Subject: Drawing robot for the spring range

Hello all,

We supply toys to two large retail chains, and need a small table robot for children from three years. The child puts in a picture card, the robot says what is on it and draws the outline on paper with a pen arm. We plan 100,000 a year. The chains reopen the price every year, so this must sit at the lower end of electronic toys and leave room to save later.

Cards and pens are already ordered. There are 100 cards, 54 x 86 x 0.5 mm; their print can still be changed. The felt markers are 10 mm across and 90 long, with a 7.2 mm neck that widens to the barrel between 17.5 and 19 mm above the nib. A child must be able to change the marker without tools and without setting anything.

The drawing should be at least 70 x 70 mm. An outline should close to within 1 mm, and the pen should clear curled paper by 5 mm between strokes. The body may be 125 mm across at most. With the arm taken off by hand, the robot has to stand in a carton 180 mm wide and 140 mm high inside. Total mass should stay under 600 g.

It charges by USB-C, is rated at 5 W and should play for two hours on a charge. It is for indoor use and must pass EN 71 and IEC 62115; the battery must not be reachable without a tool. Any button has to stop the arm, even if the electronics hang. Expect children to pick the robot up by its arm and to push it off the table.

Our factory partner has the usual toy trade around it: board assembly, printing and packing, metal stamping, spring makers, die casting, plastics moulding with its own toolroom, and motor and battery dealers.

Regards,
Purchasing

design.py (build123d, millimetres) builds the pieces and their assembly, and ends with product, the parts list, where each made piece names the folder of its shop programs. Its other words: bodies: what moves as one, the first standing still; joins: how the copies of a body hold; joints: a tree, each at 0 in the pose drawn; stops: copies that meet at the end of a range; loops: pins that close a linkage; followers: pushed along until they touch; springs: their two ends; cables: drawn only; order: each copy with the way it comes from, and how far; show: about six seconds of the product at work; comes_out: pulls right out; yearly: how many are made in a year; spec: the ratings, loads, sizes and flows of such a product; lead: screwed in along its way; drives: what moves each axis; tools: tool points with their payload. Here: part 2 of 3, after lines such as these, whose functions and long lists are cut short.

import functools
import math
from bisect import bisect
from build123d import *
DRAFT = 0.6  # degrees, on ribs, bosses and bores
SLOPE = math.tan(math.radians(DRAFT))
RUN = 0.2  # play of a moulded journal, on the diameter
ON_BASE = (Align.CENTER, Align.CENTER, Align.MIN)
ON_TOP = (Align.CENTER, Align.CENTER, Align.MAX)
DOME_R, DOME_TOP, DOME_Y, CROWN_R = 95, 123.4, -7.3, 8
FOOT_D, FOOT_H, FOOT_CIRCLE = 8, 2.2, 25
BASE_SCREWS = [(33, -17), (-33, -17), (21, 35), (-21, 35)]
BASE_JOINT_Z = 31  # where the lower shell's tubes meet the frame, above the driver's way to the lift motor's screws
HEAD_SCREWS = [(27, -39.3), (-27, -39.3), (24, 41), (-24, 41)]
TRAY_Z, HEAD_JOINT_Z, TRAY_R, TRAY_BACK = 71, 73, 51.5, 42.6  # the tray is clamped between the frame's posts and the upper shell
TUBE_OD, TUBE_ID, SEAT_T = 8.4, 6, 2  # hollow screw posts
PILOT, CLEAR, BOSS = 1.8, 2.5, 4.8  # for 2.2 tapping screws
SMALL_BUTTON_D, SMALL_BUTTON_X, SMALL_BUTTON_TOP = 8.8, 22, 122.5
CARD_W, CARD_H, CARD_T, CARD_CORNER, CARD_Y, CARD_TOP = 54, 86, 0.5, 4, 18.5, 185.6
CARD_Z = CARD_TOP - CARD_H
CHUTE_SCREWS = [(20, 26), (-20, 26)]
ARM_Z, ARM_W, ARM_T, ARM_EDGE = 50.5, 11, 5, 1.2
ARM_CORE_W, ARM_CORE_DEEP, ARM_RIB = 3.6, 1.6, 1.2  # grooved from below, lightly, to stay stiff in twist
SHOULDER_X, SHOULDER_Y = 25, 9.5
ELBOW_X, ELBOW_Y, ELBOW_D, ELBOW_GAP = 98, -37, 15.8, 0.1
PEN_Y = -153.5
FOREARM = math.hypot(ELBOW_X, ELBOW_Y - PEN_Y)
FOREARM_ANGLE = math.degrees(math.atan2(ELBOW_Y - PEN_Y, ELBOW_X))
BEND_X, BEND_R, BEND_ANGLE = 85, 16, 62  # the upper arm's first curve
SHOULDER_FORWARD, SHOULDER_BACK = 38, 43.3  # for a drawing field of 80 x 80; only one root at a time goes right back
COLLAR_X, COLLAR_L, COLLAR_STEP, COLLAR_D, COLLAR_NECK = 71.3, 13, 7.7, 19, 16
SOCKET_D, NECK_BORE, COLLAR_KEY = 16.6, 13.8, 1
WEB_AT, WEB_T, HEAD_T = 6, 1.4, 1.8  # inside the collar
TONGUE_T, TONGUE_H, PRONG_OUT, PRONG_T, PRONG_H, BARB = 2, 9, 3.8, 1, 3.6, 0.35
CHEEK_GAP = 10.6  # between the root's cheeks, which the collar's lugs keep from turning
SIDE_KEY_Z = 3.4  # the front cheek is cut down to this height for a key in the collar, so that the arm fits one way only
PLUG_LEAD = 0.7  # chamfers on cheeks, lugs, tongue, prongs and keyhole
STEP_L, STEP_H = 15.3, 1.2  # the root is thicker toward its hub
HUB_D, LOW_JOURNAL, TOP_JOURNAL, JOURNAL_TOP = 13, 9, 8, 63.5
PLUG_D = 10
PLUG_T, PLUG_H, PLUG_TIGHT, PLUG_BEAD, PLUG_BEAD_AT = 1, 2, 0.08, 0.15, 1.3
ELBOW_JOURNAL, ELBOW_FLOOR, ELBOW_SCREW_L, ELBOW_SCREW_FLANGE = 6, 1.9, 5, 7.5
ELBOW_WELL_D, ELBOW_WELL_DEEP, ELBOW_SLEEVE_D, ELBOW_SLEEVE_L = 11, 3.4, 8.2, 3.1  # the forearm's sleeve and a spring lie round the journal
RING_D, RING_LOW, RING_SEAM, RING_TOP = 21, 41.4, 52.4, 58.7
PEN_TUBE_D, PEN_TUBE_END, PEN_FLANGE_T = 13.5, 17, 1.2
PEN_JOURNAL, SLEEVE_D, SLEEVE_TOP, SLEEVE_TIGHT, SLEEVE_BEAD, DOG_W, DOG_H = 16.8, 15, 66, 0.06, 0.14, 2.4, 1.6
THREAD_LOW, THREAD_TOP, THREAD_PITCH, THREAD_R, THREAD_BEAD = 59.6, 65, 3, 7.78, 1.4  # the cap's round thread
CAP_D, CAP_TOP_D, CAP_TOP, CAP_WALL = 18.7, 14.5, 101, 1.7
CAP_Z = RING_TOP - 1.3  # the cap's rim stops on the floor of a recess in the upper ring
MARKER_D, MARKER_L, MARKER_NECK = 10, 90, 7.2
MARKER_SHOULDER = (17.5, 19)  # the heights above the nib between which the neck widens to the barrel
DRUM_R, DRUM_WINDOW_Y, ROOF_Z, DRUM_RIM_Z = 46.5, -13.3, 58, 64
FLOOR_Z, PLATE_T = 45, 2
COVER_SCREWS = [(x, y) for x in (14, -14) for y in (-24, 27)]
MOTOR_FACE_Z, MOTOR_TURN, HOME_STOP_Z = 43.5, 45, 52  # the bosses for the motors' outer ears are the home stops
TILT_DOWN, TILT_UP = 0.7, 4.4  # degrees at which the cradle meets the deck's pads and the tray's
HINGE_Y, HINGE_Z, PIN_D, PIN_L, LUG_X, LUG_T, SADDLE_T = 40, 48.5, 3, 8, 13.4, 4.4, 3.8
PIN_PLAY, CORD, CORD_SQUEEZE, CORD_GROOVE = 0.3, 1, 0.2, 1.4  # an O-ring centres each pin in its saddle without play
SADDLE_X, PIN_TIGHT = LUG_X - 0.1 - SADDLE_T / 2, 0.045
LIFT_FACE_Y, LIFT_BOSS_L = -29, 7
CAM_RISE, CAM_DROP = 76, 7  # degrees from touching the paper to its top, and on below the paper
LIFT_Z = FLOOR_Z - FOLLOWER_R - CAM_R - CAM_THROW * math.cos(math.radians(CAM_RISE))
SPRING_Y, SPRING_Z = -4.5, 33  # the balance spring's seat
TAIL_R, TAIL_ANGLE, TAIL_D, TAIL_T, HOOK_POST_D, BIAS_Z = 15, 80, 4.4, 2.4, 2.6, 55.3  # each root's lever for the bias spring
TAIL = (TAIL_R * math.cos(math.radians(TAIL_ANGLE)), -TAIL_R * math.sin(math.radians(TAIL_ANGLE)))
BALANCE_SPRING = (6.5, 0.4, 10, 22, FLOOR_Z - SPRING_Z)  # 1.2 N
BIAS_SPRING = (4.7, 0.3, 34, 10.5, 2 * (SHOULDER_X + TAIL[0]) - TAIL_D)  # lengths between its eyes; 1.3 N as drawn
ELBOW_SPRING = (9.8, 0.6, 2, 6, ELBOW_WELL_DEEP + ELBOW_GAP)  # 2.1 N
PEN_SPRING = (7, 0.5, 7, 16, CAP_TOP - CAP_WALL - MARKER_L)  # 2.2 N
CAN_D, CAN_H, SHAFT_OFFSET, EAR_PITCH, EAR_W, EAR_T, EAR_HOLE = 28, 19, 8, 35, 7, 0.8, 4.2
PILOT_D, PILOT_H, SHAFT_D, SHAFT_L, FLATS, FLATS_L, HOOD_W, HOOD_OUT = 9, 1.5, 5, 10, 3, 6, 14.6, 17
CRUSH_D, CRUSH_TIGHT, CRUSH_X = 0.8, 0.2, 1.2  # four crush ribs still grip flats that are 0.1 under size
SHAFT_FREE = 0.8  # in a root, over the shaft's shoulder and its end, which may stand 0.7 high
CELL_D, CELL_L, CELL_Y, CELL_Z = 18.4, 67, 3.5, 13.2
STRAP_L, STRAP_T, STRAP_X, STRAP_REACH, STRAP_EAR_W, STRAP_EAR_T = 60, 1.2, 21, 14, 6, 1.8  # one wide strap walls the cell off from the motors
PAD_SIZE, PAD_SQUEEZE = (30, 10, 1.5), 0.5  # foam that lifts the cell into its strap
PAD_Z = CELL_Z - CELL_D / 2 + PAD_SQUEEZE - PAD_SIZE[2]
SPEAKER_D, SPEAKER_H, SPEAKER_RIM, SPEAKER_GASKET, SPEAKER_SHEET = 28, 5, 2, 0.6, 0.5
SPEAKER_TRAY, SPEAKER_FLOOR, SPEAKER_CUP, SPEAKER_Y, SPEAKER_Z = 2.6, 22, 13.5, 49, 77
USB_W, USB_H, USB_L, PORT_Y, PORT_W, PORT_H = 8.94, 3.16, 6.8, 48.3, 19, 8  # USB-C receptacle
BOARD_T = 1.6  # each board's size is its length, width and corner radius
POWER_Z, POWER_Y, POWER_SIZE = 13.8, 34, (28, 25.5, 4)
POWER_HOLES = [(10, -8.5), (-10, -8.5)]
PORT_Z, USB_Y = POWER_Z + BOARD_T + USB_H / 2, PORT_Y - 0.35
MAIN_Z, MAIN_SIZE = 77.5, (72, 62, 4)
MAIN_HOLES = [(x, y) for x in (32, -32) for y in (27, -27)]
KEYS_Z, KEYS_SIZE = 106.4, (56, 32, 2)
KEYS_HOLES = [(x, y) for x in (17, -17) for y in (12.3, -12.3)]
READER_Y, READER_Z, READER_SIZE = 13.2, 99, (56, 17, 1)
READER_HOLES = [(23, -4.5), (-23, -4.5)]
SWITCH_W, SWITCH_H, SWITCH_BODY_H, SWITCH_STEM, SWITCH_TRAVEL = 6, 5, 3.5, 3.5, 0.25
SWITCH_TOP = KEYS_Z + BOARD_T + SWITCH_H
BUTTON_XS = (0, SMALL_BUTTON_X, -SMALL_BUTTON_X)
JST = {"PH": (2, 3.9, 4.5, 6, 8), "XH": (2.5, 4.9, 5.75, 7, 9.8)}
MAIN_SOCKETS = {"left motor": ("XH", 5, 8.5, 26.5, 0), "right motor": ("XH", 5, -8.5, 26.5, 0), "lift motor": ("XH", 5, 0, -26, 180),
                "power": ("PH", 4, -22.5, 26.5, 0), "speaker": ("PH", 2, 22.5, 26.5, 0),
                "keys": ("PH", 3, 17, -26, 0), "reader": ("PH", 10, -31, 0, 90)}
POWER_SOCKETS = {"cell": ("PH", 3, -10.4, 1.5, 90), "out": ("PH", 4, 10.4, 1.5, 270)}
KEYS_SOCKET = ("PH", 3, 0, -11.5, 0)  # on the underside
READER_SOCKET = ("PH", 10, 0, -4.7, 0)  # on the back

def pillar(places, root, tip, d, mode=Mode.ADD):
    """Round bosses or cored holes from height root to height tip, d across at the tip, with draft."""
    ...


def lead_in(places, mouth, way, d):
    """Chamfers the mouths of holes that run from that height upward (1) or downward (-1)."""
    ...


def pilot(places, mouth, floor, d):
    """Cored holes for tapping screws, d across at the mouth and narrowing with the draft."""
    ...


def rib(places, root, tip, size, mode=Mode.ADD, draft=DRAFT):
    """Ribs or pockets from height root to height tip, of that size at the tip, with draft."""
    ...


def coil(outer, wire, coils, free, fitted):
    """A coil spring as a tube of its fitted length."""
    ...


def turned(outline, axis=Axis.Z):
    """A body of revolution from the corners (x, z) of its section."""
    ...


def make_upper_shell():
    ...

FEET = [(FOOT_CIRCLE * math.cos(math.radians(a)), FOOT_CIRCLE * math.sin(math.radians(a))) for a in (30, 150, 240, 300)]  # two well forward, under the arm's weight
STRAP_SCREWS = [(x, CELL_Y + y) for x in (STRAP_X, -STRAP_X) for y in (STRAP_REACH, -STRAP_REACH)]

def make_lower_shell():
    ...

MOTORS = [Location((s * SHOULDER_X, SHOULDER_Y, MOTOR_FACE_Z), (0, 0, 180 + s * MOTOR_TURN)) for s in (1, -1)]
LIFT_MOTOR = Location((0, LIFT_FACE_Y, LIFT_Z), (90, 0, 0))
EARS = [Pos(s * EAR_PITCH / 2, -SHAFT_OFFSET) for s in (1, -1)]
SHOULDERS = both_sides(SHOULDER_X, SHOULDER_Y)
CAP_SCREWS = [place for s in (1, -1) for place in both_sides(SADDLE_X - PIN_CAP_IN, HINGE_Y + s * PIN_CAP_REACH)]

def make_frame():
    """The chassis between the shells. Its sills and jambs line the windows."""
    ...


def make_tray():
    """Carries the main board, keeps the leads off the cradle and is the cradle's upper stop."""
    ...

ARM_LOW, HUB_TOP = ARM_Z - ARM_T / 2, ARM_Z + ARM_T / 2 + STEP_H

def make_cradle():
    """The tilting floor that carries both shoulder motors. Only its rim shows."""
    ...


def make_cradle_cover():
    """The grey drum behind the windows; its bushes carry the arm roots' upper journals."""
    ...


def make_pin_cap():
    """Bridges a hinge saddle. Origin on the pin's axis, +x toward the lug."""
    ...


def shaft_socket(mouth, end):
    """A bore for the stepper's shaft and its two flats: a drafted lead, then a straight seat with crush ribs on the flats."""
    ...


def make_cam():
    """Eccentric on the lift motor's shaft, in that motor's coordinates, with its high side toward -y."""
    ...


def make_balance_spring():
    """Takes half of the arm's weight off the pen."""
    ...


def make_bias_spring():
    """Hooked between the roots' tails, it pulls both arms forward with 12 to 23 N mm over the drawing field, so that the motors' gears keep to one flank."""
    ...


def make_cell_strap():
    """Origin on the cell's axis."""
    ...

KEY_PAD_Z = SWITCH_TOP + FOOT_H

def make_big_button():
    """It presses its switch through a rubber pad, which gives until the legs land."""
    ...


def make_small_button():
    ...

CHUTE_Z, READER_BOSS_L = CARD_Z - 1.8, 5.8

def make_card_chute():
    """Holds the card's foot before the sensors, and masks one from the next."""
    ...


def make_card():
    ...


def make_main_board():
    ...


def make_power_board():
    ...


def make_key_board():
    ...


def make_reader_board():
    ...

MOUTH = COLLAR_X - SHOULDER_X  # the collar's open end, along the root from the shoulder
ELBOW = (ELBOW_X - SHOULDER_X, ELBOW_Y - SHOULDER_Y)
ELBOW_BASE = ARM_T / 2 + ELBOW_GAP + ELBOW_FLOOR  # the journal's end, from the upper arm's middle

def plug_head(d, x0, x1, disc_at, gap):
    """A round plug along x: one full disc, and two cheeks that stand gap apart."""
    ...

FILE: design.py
def root_plug():
    """The front is -y."""
    back, web = MOUTH + 0.3, MOUTH + WEB_AT
    catch, inner, c = web + WEB_T, PRONG_OUT - PRONG_T, PLUG_LEAD
    tip = catch + 2.2
    with BuildPart() as prongs:
        with BuildSketch():
            Polygon((back + 1, inner), (tip, inner), (tip, PRONG_OUT - 0.2), (catch + 0.7, PRONG_OUT + BARB), (catch + 0.25, PRONG_OUT + BARB),
                    (catch - 0.05, PRONG_OUT), (back + 1, PRONG_OUT), align=None)
            mirror(about=Plane.XZ)
        extrude(amount=PRONG_H / 2, both=True, taper=DRAFT)
        chamfer(prongs.edges().filter_by(Axis.Y).filter_by(lambda edge: edge.center().X > tip - 0.1 and abs(edge.center().Z) > 1), c)
    with BuildPart() as tongue:
        with BuildSketch() as plan:
            with Locations((back + 1, 0)):
                Rectangle(tip - back - 1, TONGUE_T, align=(Align.MIN, Align.CENTER))
            chamfer(plan.vertices().group_by(Axis.X)[-1], c - 0.2)
        extrude(amount=TONGUE_H / 2, both=True, taper=DRAFT)
        with BuildSketch(Plane.XZ) as flank:
            Rectangle(2 * tip + 0.2, TONGUE_H + 0.2)
            chamfer(flank.vertices().group_by(Axis.X)[-1], c + 0.2)
        extrude(amount=TONGUE_T, both=True, mode=Mode.INTERSECT)
    with BuildPart() as plug:
        add(plug_head(SOCKET_D, back, web, back, CHEEK_GAP))
        with BuildSketch():  # lead-in on the cheeks' inner edges
            Polygon((web - c - 0.2, -CHEEK_GAP / 2 + 0.2), (web + 0.2, -CHEEK_GAP / 2 - c - 0.2), (web + 0.2, CHEEK_GAP / 2 + c + 0.2), (web - c - 0.2, CHEEK_GAP / 2 - 0.2), align=None)
        extrude(amount=SOCKET_D / 2, both=True, taper=-DRAFT, mode=Mode.SUBTRACT)
        rib([(back + HEAD_T + 3, -SOCKET_D / 2)], SOCKET_D, SIDE_KEY_Z, (5.9, SOCKET_D / 2), Mode.SUBTRACT)
        add(turned([(back - 0.5, 0), (back - 0.4, SOCKET_D / 2 - 2.1), (back + 0.5, SOCKET_D / 2 - 1.8), (back + 0.5, 0)], Axis.X))
        rib([(back - 0.5, 0)], SOCKET_D, SOCKET_D / 2 - 3, (1.2, COLLAR_KEY + 0.1), Mode.SUBTRACT)
        add([tongue.part, prongs.part])
    return plug.part


def arm_root(side):
    """The driven stub of an upper arm: side 1 is the left one. Origin on the shoulder's axis, in the arm's middle plane, x along the bar.

    It is pressed onto the shaft until its hub is 0.1 off the cradle, and meets neither the shaft's shoulder nor its end.
    Both journals and the hub's underside run in silicone grease.
    """
    face, top = MOTOR_FACE_Z - ARM_Z, HUB_TOP - ARM_Z
    flats, end = face + SHAFT_L - FLATS_L + SHAFT_FREE, face + SHAFT_L + SHAFT_FREE
    with BuildPart() as root:
        with BuildSketch(Plane.XY.offset(-ARM_T / 2)):
            Rectangle(MOUTH + HEAD_T, ARM_W, align=(Align.MIN, Align.CENTER))
        extrude(amount=ARM_T + STEP_H)
        with BuildSketch(Plane.XZ):
            Polygon((STEP_L - STEP_H, top), (STEP_L, ARM_T / 2), (2 * MOUTH, ARM_T / 2), (2 * MOUTH, top), align=None)
        extrude(amount=ARM_W, both=True, mode=Mode.SUBTRACT)
        fillet(root.edges().filter_by(lambda edge: abs(abs(edge.center().Y) - ARM_W / 2) < 0.01 and edge.bounding_box().size.X > 1), ARM_EDGE)
        for face_z in (top, -ARM_T / 2):
            pillar([(0, 0)], 0, face_z, HUB_D - 2 * SLOPE * abs(face_z))
        rib([(x, 0) for x in (25, 37)], -ARM_T / 2, ARM_CORE_DEEP - ARM_T / 2, (12 - ARM_RIB, ARM_CORE_W), Mode.SUBTRACT)
        rib([(10.5, 0)], -ARM_T / 2, 0.5, (7.4, ARM_CORE_W + 1.4), Mode.SUBTRACT)
        rib([(17.8, 0)], ARM_T / 2, ARM_T / 2 - 1.5, (4.2, 2.2), Mode.SUBTRACT)
        # the tail with its post for the bias spring's eye
        with BuildSketch():
            SlotCenterPoint((TAIL[0] / 2, TAIL[1] / 2), TAIL, TAIL_D + 0.4)
        extrude(amount=TAIL_T / 2, both=True, taper=2 * DRAFT)
        pillar([TAIL], TAIL_T / 2, BIAS_Z - ARM_Z - 0.3, TAIL_D)
        pillar([TAIL], BIAS_Z - ARM_Z - 0.3, ROOF_Z - ARM_Z - 0.5, HOOK_POST_D)
        pillar([TAIL], -TAIL_T / 2, BIAS_Z - ARM_Z - 2, TAIL_D - 2.6, Mode.SUBTRACT)
        # journals and the seat for the motor's shaft
        pillar([(0, 0)], top, JOURNAL_TOP - ARM_Z, TOP_JOURNAL - 0.08)
        pillar([(0, 0)], -ARM_T / 2, face + PILOT_H + 0.3, LOW_JOURNAL - 0.04)
        shaft_socket(flats, end)
        pillar([(0, 0)], face, flats, SHAFT_D + 0.1, Mode.SUBTRACT)
        lead_in([(0, 0)], face + PILOT_H + 0.3, 1, SHAFT_D + 0.1)
        pillar([(0, 0)], JOURNAL_TOP - ARM_Z, end + 1.5, TOP_JOURNAL - 3.6, Mode.SUBTRACT)
        add(root_plug())
        if side < 0:
            mirror(about=Plane.XZ, mode=Mode.REPLACE)
    return root.part


def make_left_arm_root():
    return arm_root(1)


def make_right_arm_root():
    return arm_root(-1)


def collar(side):
    """Socket for the root's plug: side 1 is the left one, whose front is +y. Origin in its open end; z points out along the arm, x is up."""
    tip, c = HEAD_T + 0.6, PLUG_LEAD - 0.1
    with BuildPart() as lugs:  # three lugs between the cheeks, and the key over the front one
        three = [(a * SOCKET_D / 2, b * (CHEEK_GAP / 2 - 0.9)) for a, b in ((1, -1), (-1, 1), (-1, -1))]
        for places, long, wide in ((three, 6.5, 1.8), ([(SIDE_KEY_Z + 1.05, SOCKET_D / 2)], 2, 7.6)):
            rib(places, WEB_AT, tip + c, (long, wide))
            rib(places, tip + c, tip, (long - 2 * c, wide - 2 * c), draft=45)
        Cylinder(SOCKET_D / 2 + 0.3, WEB_AT, align=ON_BASE, mode=Mode.INTERSECT)
    with BuildPart() as socket:
        with BuildSketch(Plane.XZ) as half:
            Polygon((SOCKET_D / 2 + 0.4, 0), (COLLAR_D / 2 + 0.05, 0), (COLLAR_D / 2 - 0.05, COLLAR_STEP), (COLLAR_NECK / 2 + 0.03, COLLAR_STEP + 0.4),
                    (COLLAR_NECK / 2 - 0.03, COLLAR_L), (NECK_BORE / 2 + 0.05, COLLAR_L), (NECK_BORE / 2, WEB_AT + WEB_T), (0, WEB_AT + WEB_T), (0, WEB_AT),
                    (SOCKET_D / 2 - 0.03, WEB_AT), (SOCKET_D / 2 + 0.02, c), align=None)
            fillet(half.vertices().sort_by_distance((COLLAR_D / 2, COLLAR_STEP))[0], 0.8)
            fillet(half.vertices().sort_by_distance((COLLAR_NECK / 2, COLLAR_L))[0], 0.4)
        revolve()
        for size in ((TONGUE_H + RUN, TONGUE_T + RUN), (PRONG_H + RUN, 2 * PRONG_OUT + 0.06)):  # keyhole for tongue and prongs
            with BuildSketch(Plane.XY.offset(WEB_AT)):
                Rectangle(*size)
            extrude(amount=WEB_T, mode=Mode.SUBTRACT)
            rib([(0, 0)], WEB_AT, WEB_AT + c, size, Mode.SUBTRACT, 40)
        rib([(0, s * (NECK_BORE / 2 - 1.3)) for s in (1, -1)], WEB_AT + WEB_T, WEB_AT + WEB_T - 0.3, (2, 2), Mode.SUBTRACT)
        add(lugs.part)
        rib([(NECK_BORE / 2 - 0.2, 0)], WEB_AT + WEB_T, COLLAR_L - 0.2, (1.2, COLLAR_KEY - 0.1))
        if side < 0:
            mirror(about=Plane.XZ, mode=Mode.REPLACE)
    return socket.part


def make_left_collar():
    return collar(1)


def make_right_collar():
    return collar(-1)


def band(edges, width):
    """The face of that width along a chain of lines and arcs."""
    flanks = []
    for half in (width / 2, -width / 2):
        for edge in edges:
            a, b, c = (edge @ f + (edge % f).cross(Vector(0, 0, half)) for f in (0, 0.5, 1))
            flanks.append(Edge.make_line(a, c) if edge.geom_type == GeomType.LINE else Edge.make_three_point_arc(a, b, c))
    ends = [Edge.make_line(flanks[0] @ 0, flanks[len(edges)] @ 0), Edge.make_line(flanks[len(edges) - 1] @ 1, flanks[-1] @ 1)]
    return Face(Wire(flanks + ends))


def upper_arm(side):
    """A curved upper arm: side 1 is the left one, with its journal downward. Origin as the root's."""
    end, start = MOUTH + COLLAR_L - 0.2, (BEND_X - SHOULDER_X, 0)
    with BuildLine():
        neck = Line((MOUTH, 0), start).edge()
        bend = JernArc(start, (1, 0), BEND_R, -BEND_ANGLE).edge()
        sweep_in = TangentArc(bend @ 1, ELBOW, tangent=bend % 1).edge()
    with BuildPart() as arm:
        with BuildSketch() as plan:
            add(band([neck, bend, sweep_in], ARM_W - 0.4))
            with Locations(Location((*ELBOW, 0), (0, 0, 70))):
                Circle(ELBOW_D / 2)
            fillet(plan.vertices().sort_by_distance(ELBOW)[:2], 1)
        extrude(amount=ARM_T / 2, both=True)
        fillet(arm.edges().filter_by(Plane.XY), ARM_EDGE)
        split(bisect_by=Plane.YZ.offset(end - 1.4))
        with BuildSketch(Plane.XY.offset(-ARM_T / 2)):
            for cell in (bend.trim(0.04, 0.96), sweep_in.trim(0.02, 0.39), sweep_in.trim(0.42, 0.79)):
                add(band([cell], ARM_CORE_W))
        extrude(amount=ARM_CORE_DEEP, mode=Mode.SUBTRACT)
        floor = side * (ELBOW_WELL_DEEP - ARM_T / 2)
        pillar([ELBOW], -side * ARM_T / 2, floor, ELBOW_WELL_D, Mode.SUBTRACT)  # the well round the journal
        pillar([ELBOW], floor, -side * ELBOW_BASE, ELBOW_JOURNAL)
        pilot([ELBOW], -side * ELBOW_BASE, side * (ELBOW_SCREW_L + 0.7 - ELBOW_BASE), PILOT)
        add(plug_head(NECK_BORE - 0.04, MOUTH + WEB_AT + WEB_T, end, end - HEAD_T, 2 * PRONG_OUT + 1.8))
        rib([(end - 1, 0)], NECK_BORE, NECK_BORE / 2 - 0.9, (4, COLLAR_KEY + 0.1), Mode.SUBTRACT)
        if side < 0:
            mirror(about=Plane.YZ, mode=Mode.REPLACE)
    return arm.part


def make_left_upper_arm():
    return upper_arm(1)


def make_right_upper_arm():
    return upper_arm(-1)


def forearm_z(side):
    return ARM_Z - side * (ARM_T + ELBOW_GAP)


def ring_bore(z):
    """The radius at height z of the upper ring's seat on the pen tube."""
    return SLEEVE_D / 2 - 0.07 + SLOPE * (RING_TOP - z)


def bead(r, land):
    """The corners (radius, depth) of the elbow plug's ring bead or of its groove, on a wall of radius r."""
    crest, top = PLUG_D / 2 + PLUG_BEAD, PLUG_BEAD_AT - land / 2
    return [(r, top - 0.15), (crest, top), (crest, top + land), (r, top + land + 0.25)]


def forearm(side):
    """side 1 is the left forearm: it lies under its upper arm and turns on the pen tube. The right one lies over its own and carries the tube.

    Origin on the pen's axis, x toward the elbow.
    """
    seat = PEN_JOURNAL + RUN - 0.12 if side > 0 else 2 * ring_bore(RING_TOP)
    low, top = ((RING_LOW + 0.1, RING_SEAM - 0.1) if side > 0 else (RING_SEAM, RING_TOP))
    low, top = low - forearm_z(side), top - forearm_z(side)
    with BuildPart() as link:
        with BuildSketch() as plan:
            Rectangle(FOREARM, ARM_W, align=(Align.MIN, Align.CENTER))
            with Locations(Location((FOREARM, 0, 0), (0, 0, 180))):
                Circle(ELBOW_D / 2)
            fillet(plan.vertices().sort_by(Axis.X)[-2:], 1)
        extrude(amount=ARM_T / 2, both=True)
        fillet(link.edges().filter_by(Plane.XY), ARM_EDGE)
        r, edge = RING_D / 2, 0.25
        add(turned([(0, low), (r - edge - 0.04, low), (r - 0.04, low + edge), (r, 0), (r - 0.06, top - edge), (r - edge - 0.06, top), (0, top)]).rotate(Axis.Z, 180))
        pillar([(0, 0)], low, top, seat, Mode.SUBTRACT)
        if side < 0:  # a recess for the cap, and notches for the tube's dogs
            pillar([(0, 0)], top, CAP_Z - forearm_z(side), CAP_D + RUN, Mode.SUBTRACT)
            rib([(0, 0)], low, low + DOG_H + 0.2, (PEN_JOURNAL, DOG_W + 0.1), Mode.SUBTRACT)
        first, last, cells = r + 1, FOREARM - ELBOW_D / 2 - 0.5, 7
        cell = (last - first) / cells
        rib([(first + cell * (k + 0.5), 0) for k in range(cells)], -ARM_T / 2, ARM_CORE_DEEP - ARM_T / 2, (cell - ARM_RIB, ARM_CORE_W), Mode.SUBTRACT)
        # the plug's seat with a groove for its bead, and below it room for the screw's flange
        a, floor, step = PLUG_D / 2, ARM_T - ELBOW_FLOOR, PLUG_H + 0.2
        well = [(0, 0), (a, 0), *bead(a, 0.5), (a, step), (ELBOW_SCREW_FLANGE / 2 + 0.3, step), (ELBOW_SCREW_FLANGE / 2 + 0.3, floor), (0, floor)]
        add(turned([(x, side * (deep - ARM_T / 2)) for x, deep in well]).translate((FOREARM, 0, 0)), mode=Mode.SUBTRACT)
        sleeve_end = side * (ARM_T / 2 + ELBOW_SLEEVE_L)  # the bearing runs on into the upper arm's well
        pillar([(FOREARM, 0)], side * ARM_T / 2, sleeve_end, ELBOW_SLEEVE_D)
        pillar([(FOREARM, 0)], sleeve_end, side * (floor - ARM_T / 2), ELBOW_JOURNAL + RUN, Mode.SUBTRACT)
        lead_in([(FOREARM, 0)], sleeve_end, -side, ELBOW_JOURNAL + RUN)
        lead_in([(0, 0)], low, 1, seat + 2 * SLOPE * (top - low))
    return link.part


def make_left_forearm():
    return forearm(1)


def make_right_forearm():
    return forearm(-1)


def make_elbow_spring():
    """Holds the forearm flat against the flange of its screw, so that the pen's drag can't rock it. Flange, journal and both spring seats run in silicone grease."""
    return coil(*ELBOW_SPRING)


def make_elbow_plug():
    """Hides an elbow's screw, and is levered out with a blade. Its face lies on z = 0."""
    with BuildPart() as plug:
        with BuildSketch(Plane.XZ):
            r = (PLUG_D + PLUG_TIGHT) / 2
            Polygon(*[(x, -deep) for x, deep in ((0, PLUG_H), (r - 0.1, PLUG_H), *bead(r, 0.25)[::-1], (r, 0), (0, 0))], align=None)
        revolve()
        pillar([(0, 0)], -PLUG_H, -PLUG_T, PLUG_D - 2 * PLUG_T, Mode.SUBTRACT)
    return plug.part


def marker_shoulder(r):
    """The point at radius r on the cone between the marker's neck and its barrel."""
    low, high = MARKER_SHOULDER
    return r, low + (high - low) * (2 * r - MARKER_NECK) / (MARKER_D - MARKER_NECK)


# The bore for the 10 x 90 marker ends in a seat for its shoulder, which sets the nib's height
PEN_BORE = [(MARKER_D / 2 + 0.9, SLEEVE_TOP), (MARKER_D / 2 + 0.6, SLEEVE_TOP - 0.5), marker_shoulder((MARKER_D + RUN) / 2),
            marker_shoulder(MARKER_NECK / 2 + 0.3), (MARKER_NECK / 2 + 0.3, PEN_TUBE_END)]

def round_thread(first, turns, d):
    """The holder's right-hand thread in quarter turns, from turn first, with a section d across."""
    path = Edge.make_helix(THREAD_PITCH, THREAD_PITCH / 4, THREAD_R, center=(0, 0, THREAD_LOW))
    quarter = Solid.sweep(Face(Wire.make_circle(d / 2, Plane(path @ 0, x_dir=(1, 0, 0), z_dir=path % 0))), path, is_frenet=True)
    return [quarter.rotate(Axis.Z, 360 * at).translate((0, 0, THREAD_PITCH * at)) for at in (first + k / 4 for k in range(round(4 * turns)))]


def make_pen_tube():
    """Passes through both rings. The upper one is pressed over a bead onto two dogs, without glue."""
    flange, crest = RING_LOW - PEN_FLANGE_T, ring_bore(CAP_Z) + SLEEVE_BEAD
    with BuildPart() as tube:
        rib([(0, 0)], RING_SEAM, RING_SEAM + DOG_H, (PEN_JOURNAL - 0.4, DOG_W - 0.04))
        pillar([(0, 0)], RING_SEAM, CAP_Z, MARKER_D + 3, Mode.SUBTRACT)
        with BuildSketch(Plane.XZ) as half:
            Polygon((PEN_TUBE_D / 2 - 0.12, PEN_TUBE_END), (PEN_TUBE_D / 2 + 0.12, flange), (RING_D / 2 - 0.07, flange), (RING_D / 2 - 0.04, RING_LOW),
                    (PEN_JOURNAL / 2 + 0.06, RING_LOW), (PEN_JOURNAL / 2 - 0.06, RING_SEAM), *[(ring_bore(z) + SLEEVE_TIGHT / 2, z) for z in (RING_SEAM, CAP_Z)],
                    (crest, CAP_Z + 0.05), (crest, CAP_Z + 0.25), (SLEEVE_D / 2 - 0.1, CAP_Z + 0.75), (SLEEVE_D / 2 - 0.17, THREAD_TOP),
                    (SLEEVE_D / 2 - 0.8, SLEEVE_TOP), *PEN_BORE, align=None)
            fillet([half.vertices().sort_by_distance(p)[0] for p in ((RING_D / 2, flange), (PEN_TUBE_D / 2, PEN_TUBE_END))], 0.5)
        revolve()
        add(round_thread(-0.2, 2.5, THREAD_BEAD + 0.15), mode=Mode.SUBTRACT)
    return tube.part


def make_pen_cap():
    """Screws onto the pen tube until its rim meets the upper ring. Its inside strips off the core."""
    roof, tail, r = CAP_TOP - CAP_WALL, MARKER_L - 6, MARKER_D / 2
    with BuildPart() as cap:
        with PolarLocations(r + 1, 4):  # ribs that find and steady the marker's tail
            rib([(0, 0)], roof, tail, (1.8, 1))
        add(turned([(0, tail), (r + 1.2, tail), (r, tail + 3), (0, tail + 3)]), mode=Mode.SUBTRACT)
        with BuildSketch(Plane.XZ) as half:
            Polygon((SLEEVE_D / 2 + 0.3, CAP_Z), (CAP_D / 2, CAP_Z), (CAP_TOP_D / 2, CAP_TOP), (0, CAP_TOP), (0, roof), (CAP_TOP_D / 2 - CAP_WALL, roof),
                    (SLEEVE_D / 2 - 0.12, SLEEVE_TOP + 0.5), (SLEEVE_D / 2 - 0.03, CAP_Z + 1.3), (SLEEVE_D / 2 + 0.25, CAP_Z + 0.7), align=None)
            fillet(half.vertices().sort_by_distance((CAP_TOP_D / 2, CAP_TOP))[0], 1)
        revolve()
        add(round_thread(0.3, 1.25, THREAD_BEAD))
        peg = PEN_SPRING[0] - 2 * PEN_SPRING[1]  # the spring's end coil bites into four crush ribs on this peg
        pillar([(0, 0)], roof, roof - 2.5, peg - RUN)
        with PolarLocations((peg + CRUSH_TIGHT - CRUSH_D) / 2, 4, 45):
            pillar([(0, 0)], roof, roof - 1.8, CRUSH_D - 0.04)
        pillar([(0, 0)], roof - 2.5, roof, peg - 2.4, Mode.SUBTRACT)
    return cap.part


def make_pen_spring():
    """Presses the marker onto its seat when the cap is shut."""
    return coil(*PEN_SPRING)


# ---------------------------------------------------------------- bought parts

def make_marker():
    with BuildPart() as marker:
        add(turned([(0, 6), (2.2, 6), (2.4, 12.6), (3.4, 13.2), marker_shoulder(MARKER_NECK / 2), marker_shoulder(MARKER_D / 2), (MARKER_D / 2, MARKER_L - 0.5),
                    (MARKER_D / 2 - 0.5, MARKER_L), (0, MARKER_L)]))
    return marker.part


def make_marker_nib():
    with BuildPart() as nib:
        add(turned([(0, 0), (0.35, 0), (1.1, 2.6), (1.5, 6), (0, 6)]))
    return nib.part


def make_stepper_case():
    with BuildPart() as case:
        with Locations((0, -SHAFT_OFFSET)):
            Cylinder(CAN_D / 2, CAN_H, align=ON_TOP)
        fillet(case.edges().group_by(Axis.Z)[0], 0.8)
        with BuildSketch():
            with Locations((0, -SHAFT_OFFSET)):
                SlotOverall(EAR_PITCH + EAR_W, EAR_W)
            with Locations(*EARS):
                Circle(EAR_HOLE / 2, mode=Mode.SUBTRACT)
        extrude(amount=-EAR_T)
        Cylinder(PILOT_D / 2, PILOT_H, align=ON_BASE)
        Cylinder(SHAFT_D / 2 + 0.05, 12, mode=Mode.SUBTRACT)
    return case.part


def make_stepper_hood():
    with BuildPart() as hood:
        with Locations((0, -SHAFT_OFFSET - HOOD_OUT, 1 - CAN_H)):
            Box(HOOD_W, HOOD_OUT, CAN_H - 2.5, align=(Align.CENTER, Align.MIN, Align.MIN))
        fillet(hood.edges().filter_by(Axis.Z), 1)
        with Locations((0, -SHAFT_OFFSET)):
            Cylinder(CAN_D / 2, CAN_H, align=ON_TOP, mode=Mode.SUBTRACT)
    return hood.part


def make_stepper_shaft():
    with BuildPart() as shaft:
        with Locations((0, 0, SHAFT_L)):
            Cylinder(SHAFT_D / 2, SHAFT_L + 5.5, align=ON_TOP)
        with Locations(*[(0, s * (FLATS + SHAFT_D) / 2, SHAFT_L) for s in (1, -1)]):
            Box(SHAFT_D, SHAFT_D, FLATS_L, align=ON_TOP, mode=Mode.SUBTRACT)
    return shaft.part


def make_cell():
    with BuildPart() as cell:
        Cylinder(CELL_D / 2, CELL_L)
        chamfer(cell.edges().filter_by(GeomType.CIRCLE), 0.5)
    return cell.part


SPEAKER_TAGS = (SPEAKER_CUP + SPEAKER_FLOOR) / 4  # from its axis


def make_speaker_basket():
    a, b, g, t = SPEAKER_D / 2 - SPEAKER_RIM - 0.8, SPEAKER_FLOOR / 2 - 0.6, -SPEAKER_GASKET, SPEAKER_SHEET
    with BuildPart() as basket:
        add(turned([(0, -SPEAKER_TRAY), (b, -SPEAKER_TRAY), (a, g), (SPEAKER_D / 2, g), (SPEAKER_D / 2, g - t), (a + t, g - t), (b + t, -SPEAKER_TRAY - t),
                    (SPEAKER_CUP / 2, -SPEAKER_TRAY - t), (SPEAKER_CUP / 2, t - SPEAKER_H), (SPEAKER_CUP / 2 - t, -SPEAKER_H), (0, -SPEAKER_H)]))
        with PolarLocations(SPEAKER_TAGS, 6):
            Cylinder(1.1, 20, mode=Mode.SUBTRACT)
        with Locations((0, SPEAKER_TAGS, -SPEAKER_TRAY - t)):  # terminal strip
            Box(5, 2.6, 0.6, align=ON_TOP)
    return basket.part


def make_speaker_cone():
    """The cone with its dome and the gasket round it."""
    a, g, low = SPEAKER_D / 2 - SPEAKER_RIM, -SPEAKER_GASKET, 0.6 - SPEAKER_TRAY
    line = [(a - 1.2, g), (4.8, low), (2.6, low + 0.9), (0, low + 1.2)]
    with BuildPart() as cone:
        add(turned([(a, g + 0.25), (a, 0), (SPEAKER_D / 2, 0), (SPEAKER_D / 2, g), *line, *((r, z + 0.25) for r, z in line[::-1])]))
    return cone.part


def make_switch_body():
    with BuildPart() as body:
        Box(SWITCH_W, SWITCH_W, SWITCH_BODY_H, align=ON_BASE)
        with GridLocations(SWITCH_W + 1.4, 4.5, 2, 2):
            Box(1.6, 0.7, 0.3, align=ON_BASE)
        with Locations((0, 0, SWITCH_BODY_H)):
            Cylinder(SWITCH_STEM / 2 + 0.05, 2 * (0.8 + SWITCH_TRAVEL), mode=Mode.SUBTRACT)
    return body.part


def make_switch_stem():
    with BuildPart() as stem:
        with Locations((0, 0, SWITCH_H)):
            Cylinder(SWITCH_STEM / 2, SWITCH_H - SWITCH_BODY_H + 0.8, align=ON_TOP)
        chamfer(stem.edges().group_by(Axis.Z)[-1], 0.15)
    return stem.part


def make_usb_socket():
    """Its mouth, 8.34 x 2.56 to the USB-C standard, lies at the origin and looks toward +y."""
    with BuildPart() as socket:
        with BuildSketch(Plane.XZ):
            RectangleRounded(USB_W, USB_H, 1.3)
        extrude(amount=USB_L)
        with BuildSketch(Plane.XZ):
            RectangleRounded(8.34, 2.56, 1)
            Rectangle(6.7, 0.7, mode=Mode.SUBTRACT)
        extrude(amount=USB_L - 0.6, mode=Mode.SUBTRACT)
    return socket.part


def make_socket(series, ways):
    pitch, more, wide, high, _ = JST[series]
    long = pitch * (ways - 1) + more
    with BuildPart() as socket:
        Box(long, wide, high, align=ON_BASE)
        with Locations((0, 0, 1.6)):
            Box(long - 1.2, wide - 1.2, high, align=ON_BASE, mode=Mode.SUBTRACT)
        with Locations((0, wide / 2, 1.6)):  # keyway
            Box(pitch * (ways - 1), 2, high, align=ON_BASE, mode=Mode.SUBTRACT)
    return socket.part


def make_plug(series, ways):
    pitch, more, wide, high, mated = JST[series]
    long = pitch * (ways - 1) + more
    with BuildPart() as plug:
        with Locations((0, 0, 1.6)):
            Box(long - 1.17, wide - 1.17, mated - 1.6, align=ON_BASE)
        with Locations((0, wide / 2 - 0.5, 1.6)):  # key
            Box(pitch * (ways - 1) - 0.2, 1, mated - 1.6, align=ON_BASE)
        with Locations((0, 0, mated)):
            Box(long, wide - 1.2, 0.8, align=ON_TOP)
    return plug.part


def tapping_screw(d, length, head_d, head_h, flange=0.0):
    top = [(head_d / 2, 0.58 * head_h), (head_d / 3, head_h), (0, head_h)]
    seat = [(flange / 2, 0), (flange / 2, 0.6), (head_d / 2, 0.6)] if flange else [(head_d / 2, 0)]
    with BuildPart() as screw:
        add(turned([(0, -length), (0.1 * d, -length), (d / 2, 0.8 * d - length), (d / 2, 0), *seat, *top]))
        with Locations((0, 0, head_h)):  # cross recess
            for turn in (0, 90):
                Box(0.5 * head_d, 0.5, head_h, rotation=(0, 0, turn), mode=Mode.SUBTRACT)
    return screw.part


def make_small_screw():
    return tapping_screw(2.2, 6.5, 4.2, 1.83)


def make_motor_screw():
    return tapping_screw(2.9, 6.5, 5.5, 2.41)


def make_shell_screw():
    return tapping_screw(2.9, 13, 5.5, 2.41)


def make_elbow_screw():
    return tapping_screw(2.2, ELBOW_SCREW_L, 4.2, 1.7, ELBOW_SCREW_FLANGE)


def make_hinge_pin():
    with BuildPart() as pin:
        Cylinder(PIN_D / 2, PIN_L, align=ON_BASE)
        chamfer(pin.edges().filter_by(GeomType.CIRCLE), 0.3)
    return pin.part


def make_hinge_ring():
    with BuildPart() as ring:
        Torus((PIN_D + CORD) / 2, CORD / 2)
    return ring.part


def make_cell_pad():
    with BuildPart() as pad:
        Box(*PAD_SIZE, align=ON_BASE)
    return pad.part


def make_key_pad():
    return make_foot()


def make_foot():
    with BuildPart() as foot:
        Cone(FOOT_D / 2 - 0.65, FOOT_D / 2, FOOT_H, align=ON_TOP)
    return foot.part


# ---------------------------------------------------------------- places

FLIP = Rot(0, 180, 0)
SIDES = {1: "left", -1: "right"}
ROOT_AT = {s: Location((s * SHOULDER_X, SHOULDER_Y, ARM_Z), (0, 0, 90 - 90 * s)) for s in SIDES}
FOREARM_AT = {s: Location((0, PEN_Y, forearm_z(s)), (0, 0, 90 - s * (90 - FOREARM_ANGLE))) for s in SIDES}
COLLAR_AT = {s: ROOT_AT[s] * Location((MOUTH, 0, 0), (0, 90, 180)) for s in SIDES}
ELBOW_AT = {s: Pos(s * ELBOW_X, ELBOW_Y, ARM_Z) * Rot(90 + 90 * s, 0, 0) for s in SIDES}  # z points toward the forearm
PEN_AT = Pos(0, PEN_Y, 0) * Rot(0, 0, 180 - FOREARM_ANGLE)
BIAS_AT = Location((-BIAS_SPRING[4] / 2, SHOULDER_Y + TAIL[1], BIAS_Z), (0, 90, 0))
ELBOW_SPRING_AT = {s: ELBOW_AT[s] * Pos(0, 0, ARM_T / 2 - ELBOW_WELL_DEEP) for s in SIDES}
SPEAKER_AT = Location((0, SPEAKER_Y, SPEAKER_Z), (-90, 0, 180))
MAIN_AT = Pos(0, 0, MAIN_Z)
POWER_AT = Pos(0, POWER_Y, POWER_Z)
KEYS_AT = Pos(0, DOME_Y, KEYS_Z)
READER_AT = Pos(0, READER_Y, READER_Z) * Rot(90, 0, 0) * FLIP


def on_board(place, socket, under=False):
    _, _, x, y, turn = socket
    return place * (Pos(x, y, 0) * FLIP if under else Pos(x, y, BOARD_T)) * Rot(0, 0, turn)


# Every socket with its plug: series, ways and place
SOCKETS = {**{name: (*s[:2], on_board(MAIN_AT, s)) for name, s in MAIN_SOCKETS.items()},
           **{name: (*s[:2], on_board(POWER_AT, s)) for name, s in POWER_SOCKETS.items()},
           "keys end": (*KEYS_SOCKET[:2], on_board(KEYS_AT, KEYS_SOCKET, True)),
           "reader end": (*READER_SOCKET[:2], on_board(READER_AT, READER_SOCKET, True))}
SMALL_SCREWS = {"cover": [Pos(x, y, ROOF_Z + PLATE_T) for x, y in COVER_SCREWS],
                "caps": [Pos(x, y, HINGE_Z + PLATE_T) for x, y in CAP_SCREWS],
                "straps": [Pos(x, y, CELL_Z + STRAP_EAR_T) for x, y in STRAP_SCREWS],
                "power": [POWER_AT * Pos(x, y, BOARD_T) for x, y in POWER_HOLES],
                "main": [MAIN_AT * Pos(x, y, BOARD_T) for x, y in MAIN_HOLES],
                "keys": [KEYS_AT * Pos(x, y, 0) * FLIP for x, y in KEYS_HOLES],
                "reader": [READER_AT * Pos(x, y, 0) * FLIP for x, y in READER_HOLES],
                "chute": [Pos(x, y, CHUTE_Z) * FLIP for x, y in CHUTE_SCREWS]}


def connectors(make, series, ways):
    piece = make(series, ways)
    return [place * piece for *kind, place in SOCKETS.values() if kind == [series, ways]]


if __name__ == "__main__":
    elbow_plug, elbow_screw, elbow_spring, small_button = make_elbow_plug(), make_elbow_screw(), make_elbow_spring(), make_small_button()
    case, hood, shaft, pin, pin_cap = make_stepper_case(), make_stepper_hood(), make_stepper_shaft(), make_hinge_pin(), make_pin_cap()
    switch_body, switch_stem, hinge_ring, foot = make_switch_body(), make_switch_stem(), make_hinge_ring(), make_foot()
    small_screw, motor_screw, shell_screw = make_small_screw(), make_motor_screw(), make_shell_screw()
    cam_at = LIFT_MOTOR * Rot(0, 0, CAM_RISE - 180)
    assembly = Compound(children=[
        make_lower_shell(),  # Lower shell-1
        make_upper_shell(),  # Upper shell-1
        make_frame(),  # Frame-1
        make_tray(),  # Tray-1
        make_cradle(),  # Cradle-1
        make_cradle_cover(),  # Cradle cover-1
        *[Location((s * (LUG_X + LUG_T), HINGE_Y, HINGE_Z), (0, -90 * s, 0)) * pin for s in SIDES],  # Hinge pin
        *[Location((s * SADDLE_X, HINGE_Y, HINGE_Z), (0, 90, 0)) * hinge_ring for s in SIDES],  # Hinge ring
        *[Location((s * SADDLE_X, HINGE_Y, HINGE_Z), (0, 0, 90 - 90 * s)) * pin_cap for s in SIDES],  # Pin cap
        Pos(0, SPRING_Y, SPRING_Z) * make_balance_spring(),  # Balance spring-1
        *[place * case for place in (*MOTORS, LIFT_MOTOR)],  # Stepper
        *[place * hood for place in (*MOTORS, LIFT_MOTOR)],  # Stepper hood
        *[place * shaft for place in (*(Pos(x, y, MOTOR_FACE_Z) for x, y in SHOULDERS), cam_at)],  # Stepper shaft
        cam_at * make_cam(),  # Cam-1
        ROOT_AT[1] * make_left_arm_root(),  # Left arm root-1
        ROOT_AT[-1] * make_right_arm_root(),  # Right arm root-1
        BIAS_AT * make_bias_spring(),  # Bias spring-1
        COLLAR_AT[1] * make_left_collar(),  # Left collar-1
        COLLAR_AT[-1] * make_right_collar(),  # Right collar-1
        Pos(SHOULDER_X, SHOULDER_Y, ARM_Z) * make_left_upper_arm(),  # Left upper arm-1
        Pos(-SHOULDER_X, SHOULDER_Y, ARM_Z) * make_right_upper_arm(),  # Right upper arm-1
        FOREARM_AT[1] * make_left_forearm(),  # Left forearm-1
        FOREARM_AT[-1] * make_right_forearm(),  # Right forearm-1
        *[ELBOW_SPRING_AT[s] * elbow_spring for s in SIDES],  # Elbow spring
        *[ELBOW_AT[s] * Pos(0, 0, ELBOW_BASE) * elbow_screw for s in SIDES],  # Elbow screw
        *[ELBOW_AT[s] * Pos(0, 0, 1.5 * ARM_T + ELBOW_GAP) * elbow_plug for s in SIDES],  # Elbow plug
        PEN_AT * make_pen_tube(),  # Pen tube-1
        PEN_AT * make_pen_cap(),  # Pen cap-1
        PEN_AT * Pos(0, 0, MARKER_L) * make_pen_spring(),  # Pen spring-1
        PEN_AT * make_marker(),  # Marker-1
        PEN_AT * make_marker_nib(),  # Marker nib-1
        Pos(0, DOME_Y, 0) * make_big_button(),  # Big button-1
        Pos(0, DOME_Y, KEY_PAD_Z) * make_key_pad(),  # Key pad-1
        *[Location((s * SMALL_BUTTON_X, DOME_Y, 0), (0, 0, 90 - 90 * s)) * small_button for s in SIDES],  # Small button
        *[KEYS_AT * Pos(x, 0, BOARD_T) * switch_body for x in BUTTON_XS],  # Switch
        *[KEYS_AT * Pos(x, 0, BOARD_T) * switch_stem for x in BUTTON_XS],  # Switch stem
        make_card_chute(),  # Card chute-1
        Location((0, CARD_Y + CARD_T / 2, CARD_Z + CARD_H / 2), (90, 0, 0)) * make_card(),  # Card-1
        MAIN_AT * make_main_board(),  # Main board-1
        POWER_AT * make_power_board(),  # Power board-1
        KEYS_AT * make_key_board(),  # Key board-1
        READER_AT * make_reader_board(),  # Reader board-1
        Pos(0, USB_Y, PORT_Z) * make_usb_socket(),  # USB socket-1
        Location((0, CELL_Y, CELL_Z), (0, 90, 0)) * make_cell(),  # Cell-1
        Pos(0, CELL_Y, PAD_Z) * make_cell_pad(),  # Cell pad-1
        Pos(0, CELL_Y, CELL_Z) * make_cell_strap(),  # Cell strap-1
        SPEAKER_AT * make_speaker_basket(),  # Speaker-1
        SPEAKER_AT * make_speaker_cone(),  # Speaker cone-1
        *connectors(make_socket, "XH", 5),  # XH5 socket
        *connectors(make_plug, "XH", 5),  # XH5 plug
        *connectors(make_socket, "PH", 2),  # PH2 socket
        *connectors(make_plug, "PH", 2),  # PH2 plug
        *connectors(make_socket, "PH", 3),  # PH3 socket
        *connectors(make_plug, "PH", 3),  # PH3 plug
        *connectors(make_socket, "PH", 4),  # PH4 socket
        *connectors(make_plug, "PH", 4),  # PH4 plug
        *connectors(make_socket, "PH", 10),  # PH10 socket
        *connectors(make_plug, "PH", 10),  # PH10 plug
        *[Pos(x, y, FOOT_H) * foot for x, y in FEET],  # Foot
        *[place * small_screw for places in SMALL_SCREWS.values() for place in places],  # Small screw
        *[motor * ear * Pos(0, 0, -EAR_T) * FLIP * motor_screw for motor in (*MOTORS, LIFT_MOTOR) for ear in EARS],  # Motor screw
        *[Pos(x, y, z - SEAT_T) * FLIP * shell_screw for places, z in ((HEAD_SCREWS, TRAY_Z), (BASE_SCREWS, BASE_JOINT_Z)) for x, y in places],  # Shell screw
    ])


# ---------------------------------------------------------------- product

def copies(piece, *numbers):
    return [f"{piece}-{n}" for n in numbers]


def small_screws(group):
    groups = [name for name, places in SMALL_SCREWS.items() for _ in places]
    return [f"Small screw-{n + 1}" for n, name in enumerate(groups) if name == group]


def connector(name, part):
    alike = [other for other, s in SOCKETS.items() if s[:2] == SOCKETS[name][:2]]
    return "{}{} {}-{}".format(*SOCKETS[name][:2], part, alike.index(name) + 1)


def put(names, way=None, travel=20):
    step = {"put": [names] if isinstance(names, str) else names}
    return {**step, "from": list(way), "travel": travel} if way else step


def moulded(folder, finish, material="ABS"):
    return {"folder": folder, "material": material, "finish": finish}


def coiled(folder):
    return {"folder": folder, "material": "spring steel", "finish": "steel"}


def spring(copy, place, sizes, first, second):
    """A coil spring from its seat on the first body to its seat on the second."""
    return {"copy": copy, "from": [first, list(place.position)], "to": [second, list((place * Pos(0, 0, sizes[4])).position)]}


def motor_parts(n):
    return [f"Stepper-{n}", f"Stepper hood-{n}", f"Stepper shaft-{n}"]


def via(x, y, z, way, body="base", across=None, pitch=None):
    """A point on a lead's way; at its ends also the line in which the wires lie, and their pitch."""
    return body, Vector(x, y, z), Vector(way).normalized(), across and Vector(across), pitch


def plug(name, leaving):
    series, _, place = SOCKETS[name]
    return via(*(place * Pos(0, 0, JST[series][4])).position, Plane(place).z_dir * (1 if leaving else -1), "base", Plane(place).x_dir, JST[series][0])


def from_hood(motor):
    """Where the five wires leave a shoulder motor."""
    return via(*(motor * Pos(0, -SHAFT_OFFSET - HOOD_OUT, 4 - CAN_H)).position, Vector(BACK) * 0.9 - Plane(motor).y_dir, "cradle", -Plane(motor).x_dir)


def lead(d, colours, *points):
    """The wires of one lead, side by side along its way; the first ends on pin 1 of each plug."""
    wires = [{"d": d, "finish": f"{colour} plastic", "through": []} for colour in colours]
    _, _, heading, line, _ = points[0]
    for body, at, way, across, pitch in points:
        line, heading = across or line - (heading + way) * (line.dot(way) / (1 + heading.dot(way))), way
        for k, wire in enumerate(wires):
            wire["through"].append([body, list(at + line * ((k - (len(wires) - 1) / 2) * (pitch or d + 0.1))), list(way)])
    return wires


UP, DOWN, FRONT, BACK, LEFT, RIGHT = (0, 0, 1), (0, 0, -1), (0, -1, 0), (0, 1, 0), (1, 0, 0), (-1, 0, 0)
GREEN, ORANGE, GREY = "#62d6a6 plastic", "#f0672f plastic", "#a4a9ab plastic"
STEPPER = "small geared stepper 5 V, 1:64, can 28 mm, shaft 5 mm"
SPEAKER = "mylar-cone toy speaker 28 mm, 8 ohm, 0.5 W"
SWITCH = "tactile switch 6 x 6 x 5, surface mount, 2.6 N"
MOTOR_WIRES = ("blue", "pink", "yellow", "orange", "red")
MARKER = "felt marker 10 x 90, black"
BOARD_OF = {**dict.fromkeys(MAIN_SOCKETS, "Main board-1"), **dict.fromkeys(POWER_SOCKETS, "Power board-1"), "keys end": "Key board-1", "reader end": "Reader board-1"}
KEYS = {"draw key": ["Big button-1", "Key pad-1"], "repeat key": ["Small button-1"], "power key": ["Small button-2"]}
DRIVE_LEADS, HEAD_LEADS = ("left motor", "right motor", "lift motor", "power"), ("keys", "reader", "speaker")

product = {
    "name": "Card-reading drawing robot",
    "yearly": 100000,
    "pieces": {
        "Lower shell": moulded("lower_shell", GREEN),
        "Upper shell": moulded("upper_shell", GREEN),
        "Frame": moulded("frame", ORANGE),
        "Tray": moulded("tray", GREY),
        "Cradle": moulded("cradle", GREY),
        "Cradle cover": moulded("cradle_cover", GREY),
        "Pin cap": moulded("pin_cap", GREY),
        "Cam": moulded("cam", "white plastic", "acetal (POM)"),
        "Left arm root": moulded("left_arm_root", GREEN),
        "Right arm root": moulded("right_arm_root", GREEN),
        "Left collar": moulded("left_collar", ORANGE),
        "Right collar": moulded("right_collar", ORANGE),
        "Left upper arm": moulded("left_upper_arm", GREEN),
        "Right upper arm": moulded("right_upper_arm", GREEN),
        "Left forearm": moulded("left_forearm", GREEN),
        "Right forearm": moulded("right_forearm", GREEN),
        "Elbow plug": moulded("elbow_plug", ORANGE, "acetal (POM)"),
        "Pen tube": moulded("pen_tube", GREEN),
        "Pen cap": moulded("pen_cap", GREEN, "PP"),
        "Big button": moulded("big_button", ORANGE),
        "Small button": moulded("small_button", ORANGE),
        "Card chute": moulded("card_chute", "black plastic"),
        "Cell strap": moulded("cell_strap", GREY),
        "Balance spring": coiled("balance_spring"),
        "Bias spring": coiled("bias_spring"),
        "Elbow spring": coiled("elbow_spring"),
        "Pen spring": coiled("pen_spring"),
        "Card": {"folder": "card", "material": "card", "finish": "#d3eeea plastic"},
        "Main board": {"folder": "main_board", "material": "FR4", "finish": "green"},
        "Power board": {"folder": "power_board", "material": "FR4", "finish": "green"},
        "Key board": {"folder": "key_board", "material": "FR4", "finish": "green"},
        "Reader board": {"folder": "reader_board", "material": "FR4", "finish": "green"},
        "Stepper": {"bought": STEPPER, "material": "zinc steel", "finish": "zinc steel", "grams": 32.5},
        "Stepper hood": {"bought": STEPPER, "material": "abs", "finish": "blue plastic", "grams": 1},
        "Stepper shaft": {"bought": STEPPER, "material": "steel", "finish": "steel", "grams": 1.5},
        "Cell": {"bought": "lithium-ion cell 18650, 3.7 V, 3.0 Ah, with protection board, thermistor and lead", "material": "steel", "finish": "blue plastic", "grams": 48},
        "Speaker": {"bought": SPEAKER, "material": "zinc steel", "finish": "zinc steel", "grams": 5.2},
        "Speaker cone": {"bought": SPEAKER, "material": "polyester film", "finish": "black", "grams": 0.24},
        "Switch": {"bought": SWITCH, "material": "pa6", "finish": "black plastic", "grams": 0.25},
        "Switch stem": {"bought": SWITCH, "material": "pom", "finish": "grey plastic", "grams": 0.034},
        "USB socket": {"bought": "USB-C receptacle, 6 contacts, 5 V 3 A", "material": "stainless steel", "finish": "steel", "grams": 0.6},
        **{f"{series}{ways} {part}": {"bought": f"JST {series} {ways}-way {what}", "material": "pa6", "finish": "white plastic", "grams": round(0.1 * ways, 1)}
           for series, ways, _ in SOCKETS.values() for part, what in (("socket", "board socket, 2 A"), ("plug", "keyed plug with crimped contacts, 2 A"))},
        "Marker": {"bought": MARKER, "material": "PP", "finish": "white plastic", "grams": 5},
        "Marker nib": {"bought": MARKER, "material": "polyester fibre", "finish": "black", "grams": 0.05},
        "Hinge pin": {"bought": "ISO2338 3x8"},
        "Hinge ring": {"bought": "ORING 3x1"},
        "Cell pad": {"bought": "self-adhesive EVA foam tape 10 x 1.5, 30 long", "material": "foam", "finish": "black", "grams": 0.05},
        "Foot": {"bought": "FOOT 8x2.2"},
        "Key pad": {"bought": "FOOT 8x2.2"},
        "Small screw": {"bought": "TAPPING 2.2x6.5"},
        "Motor screw": {"bought": "TAPPING 2.9x6.5"},
        "Shell screw": {"bought": "TAPPING 2.9x13"},
        "Elbow screw": {"bought": "flange-head screw for plastics 2.2 x 5", "material": "zinc steel", "finish": "zinc steel", "grams": 0.4,
                        "threads": [{"male": True, "d": 2.2, "pitch": -0.8, "from": [0, 0, 0], "to": [0, 0, -ELBOW_SCREW_L]}]},
    },
    "bodies": {
        "base": ["Lower shell-1"],
        "cam": ["Cam-1", "Stepper shaft-3"],
        "cradle": ["Cradle-1", "Cradle cover-1", *copies("Hinge pin", 1, 2), *copies("Stepper", 1, 2), *copies("Stepper hood", 1, 2),
                   *copies("Motor screw", 1, 2, 3, 4), *small_screws("cover")],
        "left arm": ["Left arm root-1", "Stepper shaft-1", "Left collar-1", "Left upper arm-1", "Elbow spring-1", "Elbow screw-1"],
        "right arm": ["Right arm root-1", "Stepper shaft-2", "Right collar-1", "Right upper arm-1", "Elbow spring-2", "Elbow screw-2", "Bias spring-1"],
        "left forearm": ["Left forearm-1", "Elbow plug-1"],
        "pen cap": ["Pen cap-1", "Pen spring-1"],
        "right forearm": ["Right forearm-1", "Elbow plug-2", "Pen tube-1", "Marker-1", "Marker nib-1"],
        **{key: [*cap, f"Switch stem-{n + 1}"] for n, (key, cap) in enumerate(KEYS.items())},  # a key only rests on its stem, with 0.4 of lift
        "card": ["Card-1"],
    },
    "joins": [
        *[[f"Hinge pin-{n}", "Cradle-1", "press"] for n in (1, 2)],
        ["Left arm root-1", "Stepper shaft-1", "press"], ["Right arm root-1", "Stepper shaft-2", "press"],  # here and on the cam the shaft's two flats carry the torque
        ["Cam-1", "Stepper shaft-3", "press"],
        ["Left collar-1", "Left arm root-1", "snap"], ["Right collar-1", "Right arm root-1", "snap"],
        ["Left collar-1", "Left upper arm-1", "glue"], ["Right collar-1", "Right upper arm-1", "glue"],
        ["Elbow plug-1", "Left forearm-1", "press"], ["Elbow plug-2", "Right forearm-1", "press"],  # a ring bead in a groove keeps each in
        ["Pen tube-1", "Right forearm-1", "press"],
        ["Pen spring-1", "Pen cap-1", "press"],
        ["Key pad-1", "Big button-1", "glue"],
        ["Cell pad-1", "Lower shell-1", "glue"],
        ["Marker-1", "Pen tube-1", "rests"],  # on its seat, under the cap's spring
        *[[f"Foot-{n}", "Lower shell-1", "glue"] for n in (1, 2, 3, 4)],
        *[[f"Switch-{n}", "Key board-1", "solder"] for n in (1, 2, 3)],
        ["USB socket-1", "Power board-1", "solder"],
        *[[connector(name, "socket"), BOARD_OF[name], "solder"] for name in SOCKETS],
        *[[connector(name, "plug"), connector(name, "socket"), "press"] for name in SOCKETS],  # held by its contacts and a detent, and pulled by hand
    ],

    "joints": [
        {"name": "lift cam", "type": "hinge", "on": "base", "moves": "cam", "at": [0, LIFT_FACE_Y, LIFT_Z], "axis": [0, 1, 0], "range": [-CAM_DROP, CAM_RISE]},
        {"name": "pen lift", "type": "hinge", "on": "base", "moves": "cradle", "at": [0, HINGE_Y, HINGE_Z], "axis": [-1, 0, 0], "range": [-TILT_DOWN, TILT_UP]},
        *[{"name": f"{side} shoulder", "type": "hinge", "on": "cradle", "moves": f"{side} arm", "at": [s * SHOULDER_X, SHOULDER_Y, ARM_Z], "axis": [0, 0, -s],
           "range": [-SHOULDER_BACK, SHOULDER_FORWARD]} for s, side in SIDES.items()],
        *[{"name": f"{side} elbow", "type": "hinge", "on": f"{side} arm", "moves": f"{side} forearm", "at": [s * ELBOW_X, ELBOW_Y, ARM_Z], "axis": [0, 0, s]}
          for s, side in SIDES.items()],
        {"name": "pen cap", "type": "screw", "on": "right forearm", "moves": "pen cap", "at": [0, PEN_Y, CAP_Z], "axis": [0, 0, 1], "pitch": THREAD_PITCH,
         "range": [0, 720], "comes_out": True},
        *[{"name": key, "type": "slide", "on": "base", "moves": key, "at": [x, DOME_Y, SWITCH_TOP], "axis": [0, 0, -1], "range": [0, SWITCH_TRAVEL]}
          for key, x in zip(KEYS, BUTTON_XS)],
        {"name": "card", "type": "slide", "on": "base", "moves": "card", "at": [0, CARD_Y, CARD_Z], "axis": [0, 0, 1], "range": [0, 35], "comes_out": True},
    ],
    "loops": [{"between": ["left forearm", "right forearm"], "at": [0, PEN_Y, RING_SEAM], "axis": [0, 0, 1]}],
    "stops": [{"joint": "lift cam", "at": CAM_RISE, "between": ["Cam-1", "Frame-1"]},
              {"joint": "pen lift", "at": -TILT_DOWN, "between": ["Cradle-1", "Frame-1"]},
              {"joint": "pen lift", "at": TILT_UP, "between": ["Cradle cover-1", "Tray-1"]},
              {"joint": "pen cap", "at": 0, "between": ["Pen cap-1", "Right forearm-1"]},
              *[{"joint": f"{side} shoulder", "at": -SHOULDER_BACK, "between": [f"{side.title()} arm root-1", "Cradle-1"]} for side in SIDES.values()]],
    "followers": [{"joint": "pen lift", "between": ["Cradle-1", "Cam-1"], "toward": -1}],
    "springs": [spring("Balance spring-1", Pos(0, SPRING_Y, SPRING_Z), BALANCE_SPRING, "base", "cradle"),
                spring("Bias spring-1", BIAS_AT, BIAS_SPRING, "right arm", "left arm"),
                *[spring(f"Elbow spring-{n}", ELBOW_SPRING_AT[s], ELBOW_SPRING, f"{side} arm", f"{side} forearm") for n, (s, side) in enumerate(SIDES.items(), 1)],
                spring("Pen spring-1", PEN_AT * Pos(0, 0, MARKER_L), PEN_SPRING, "right forearm", "pen cap")],
    "drives": [{"joint": joint, "by": [f"Stepper-{n}", f"Stepper shaft-{n}"], "rated": 0.034, "peak": 0.034, "speed": 90, "brake": False}
               for n, joint in enumerate(("left shoulder", "right shoulder", "lift cam"), 1)],
    "tools": [{"on": "Pen tube-1", "at": [0, PEN_Y, 0], "payload_kg": 0.007}],
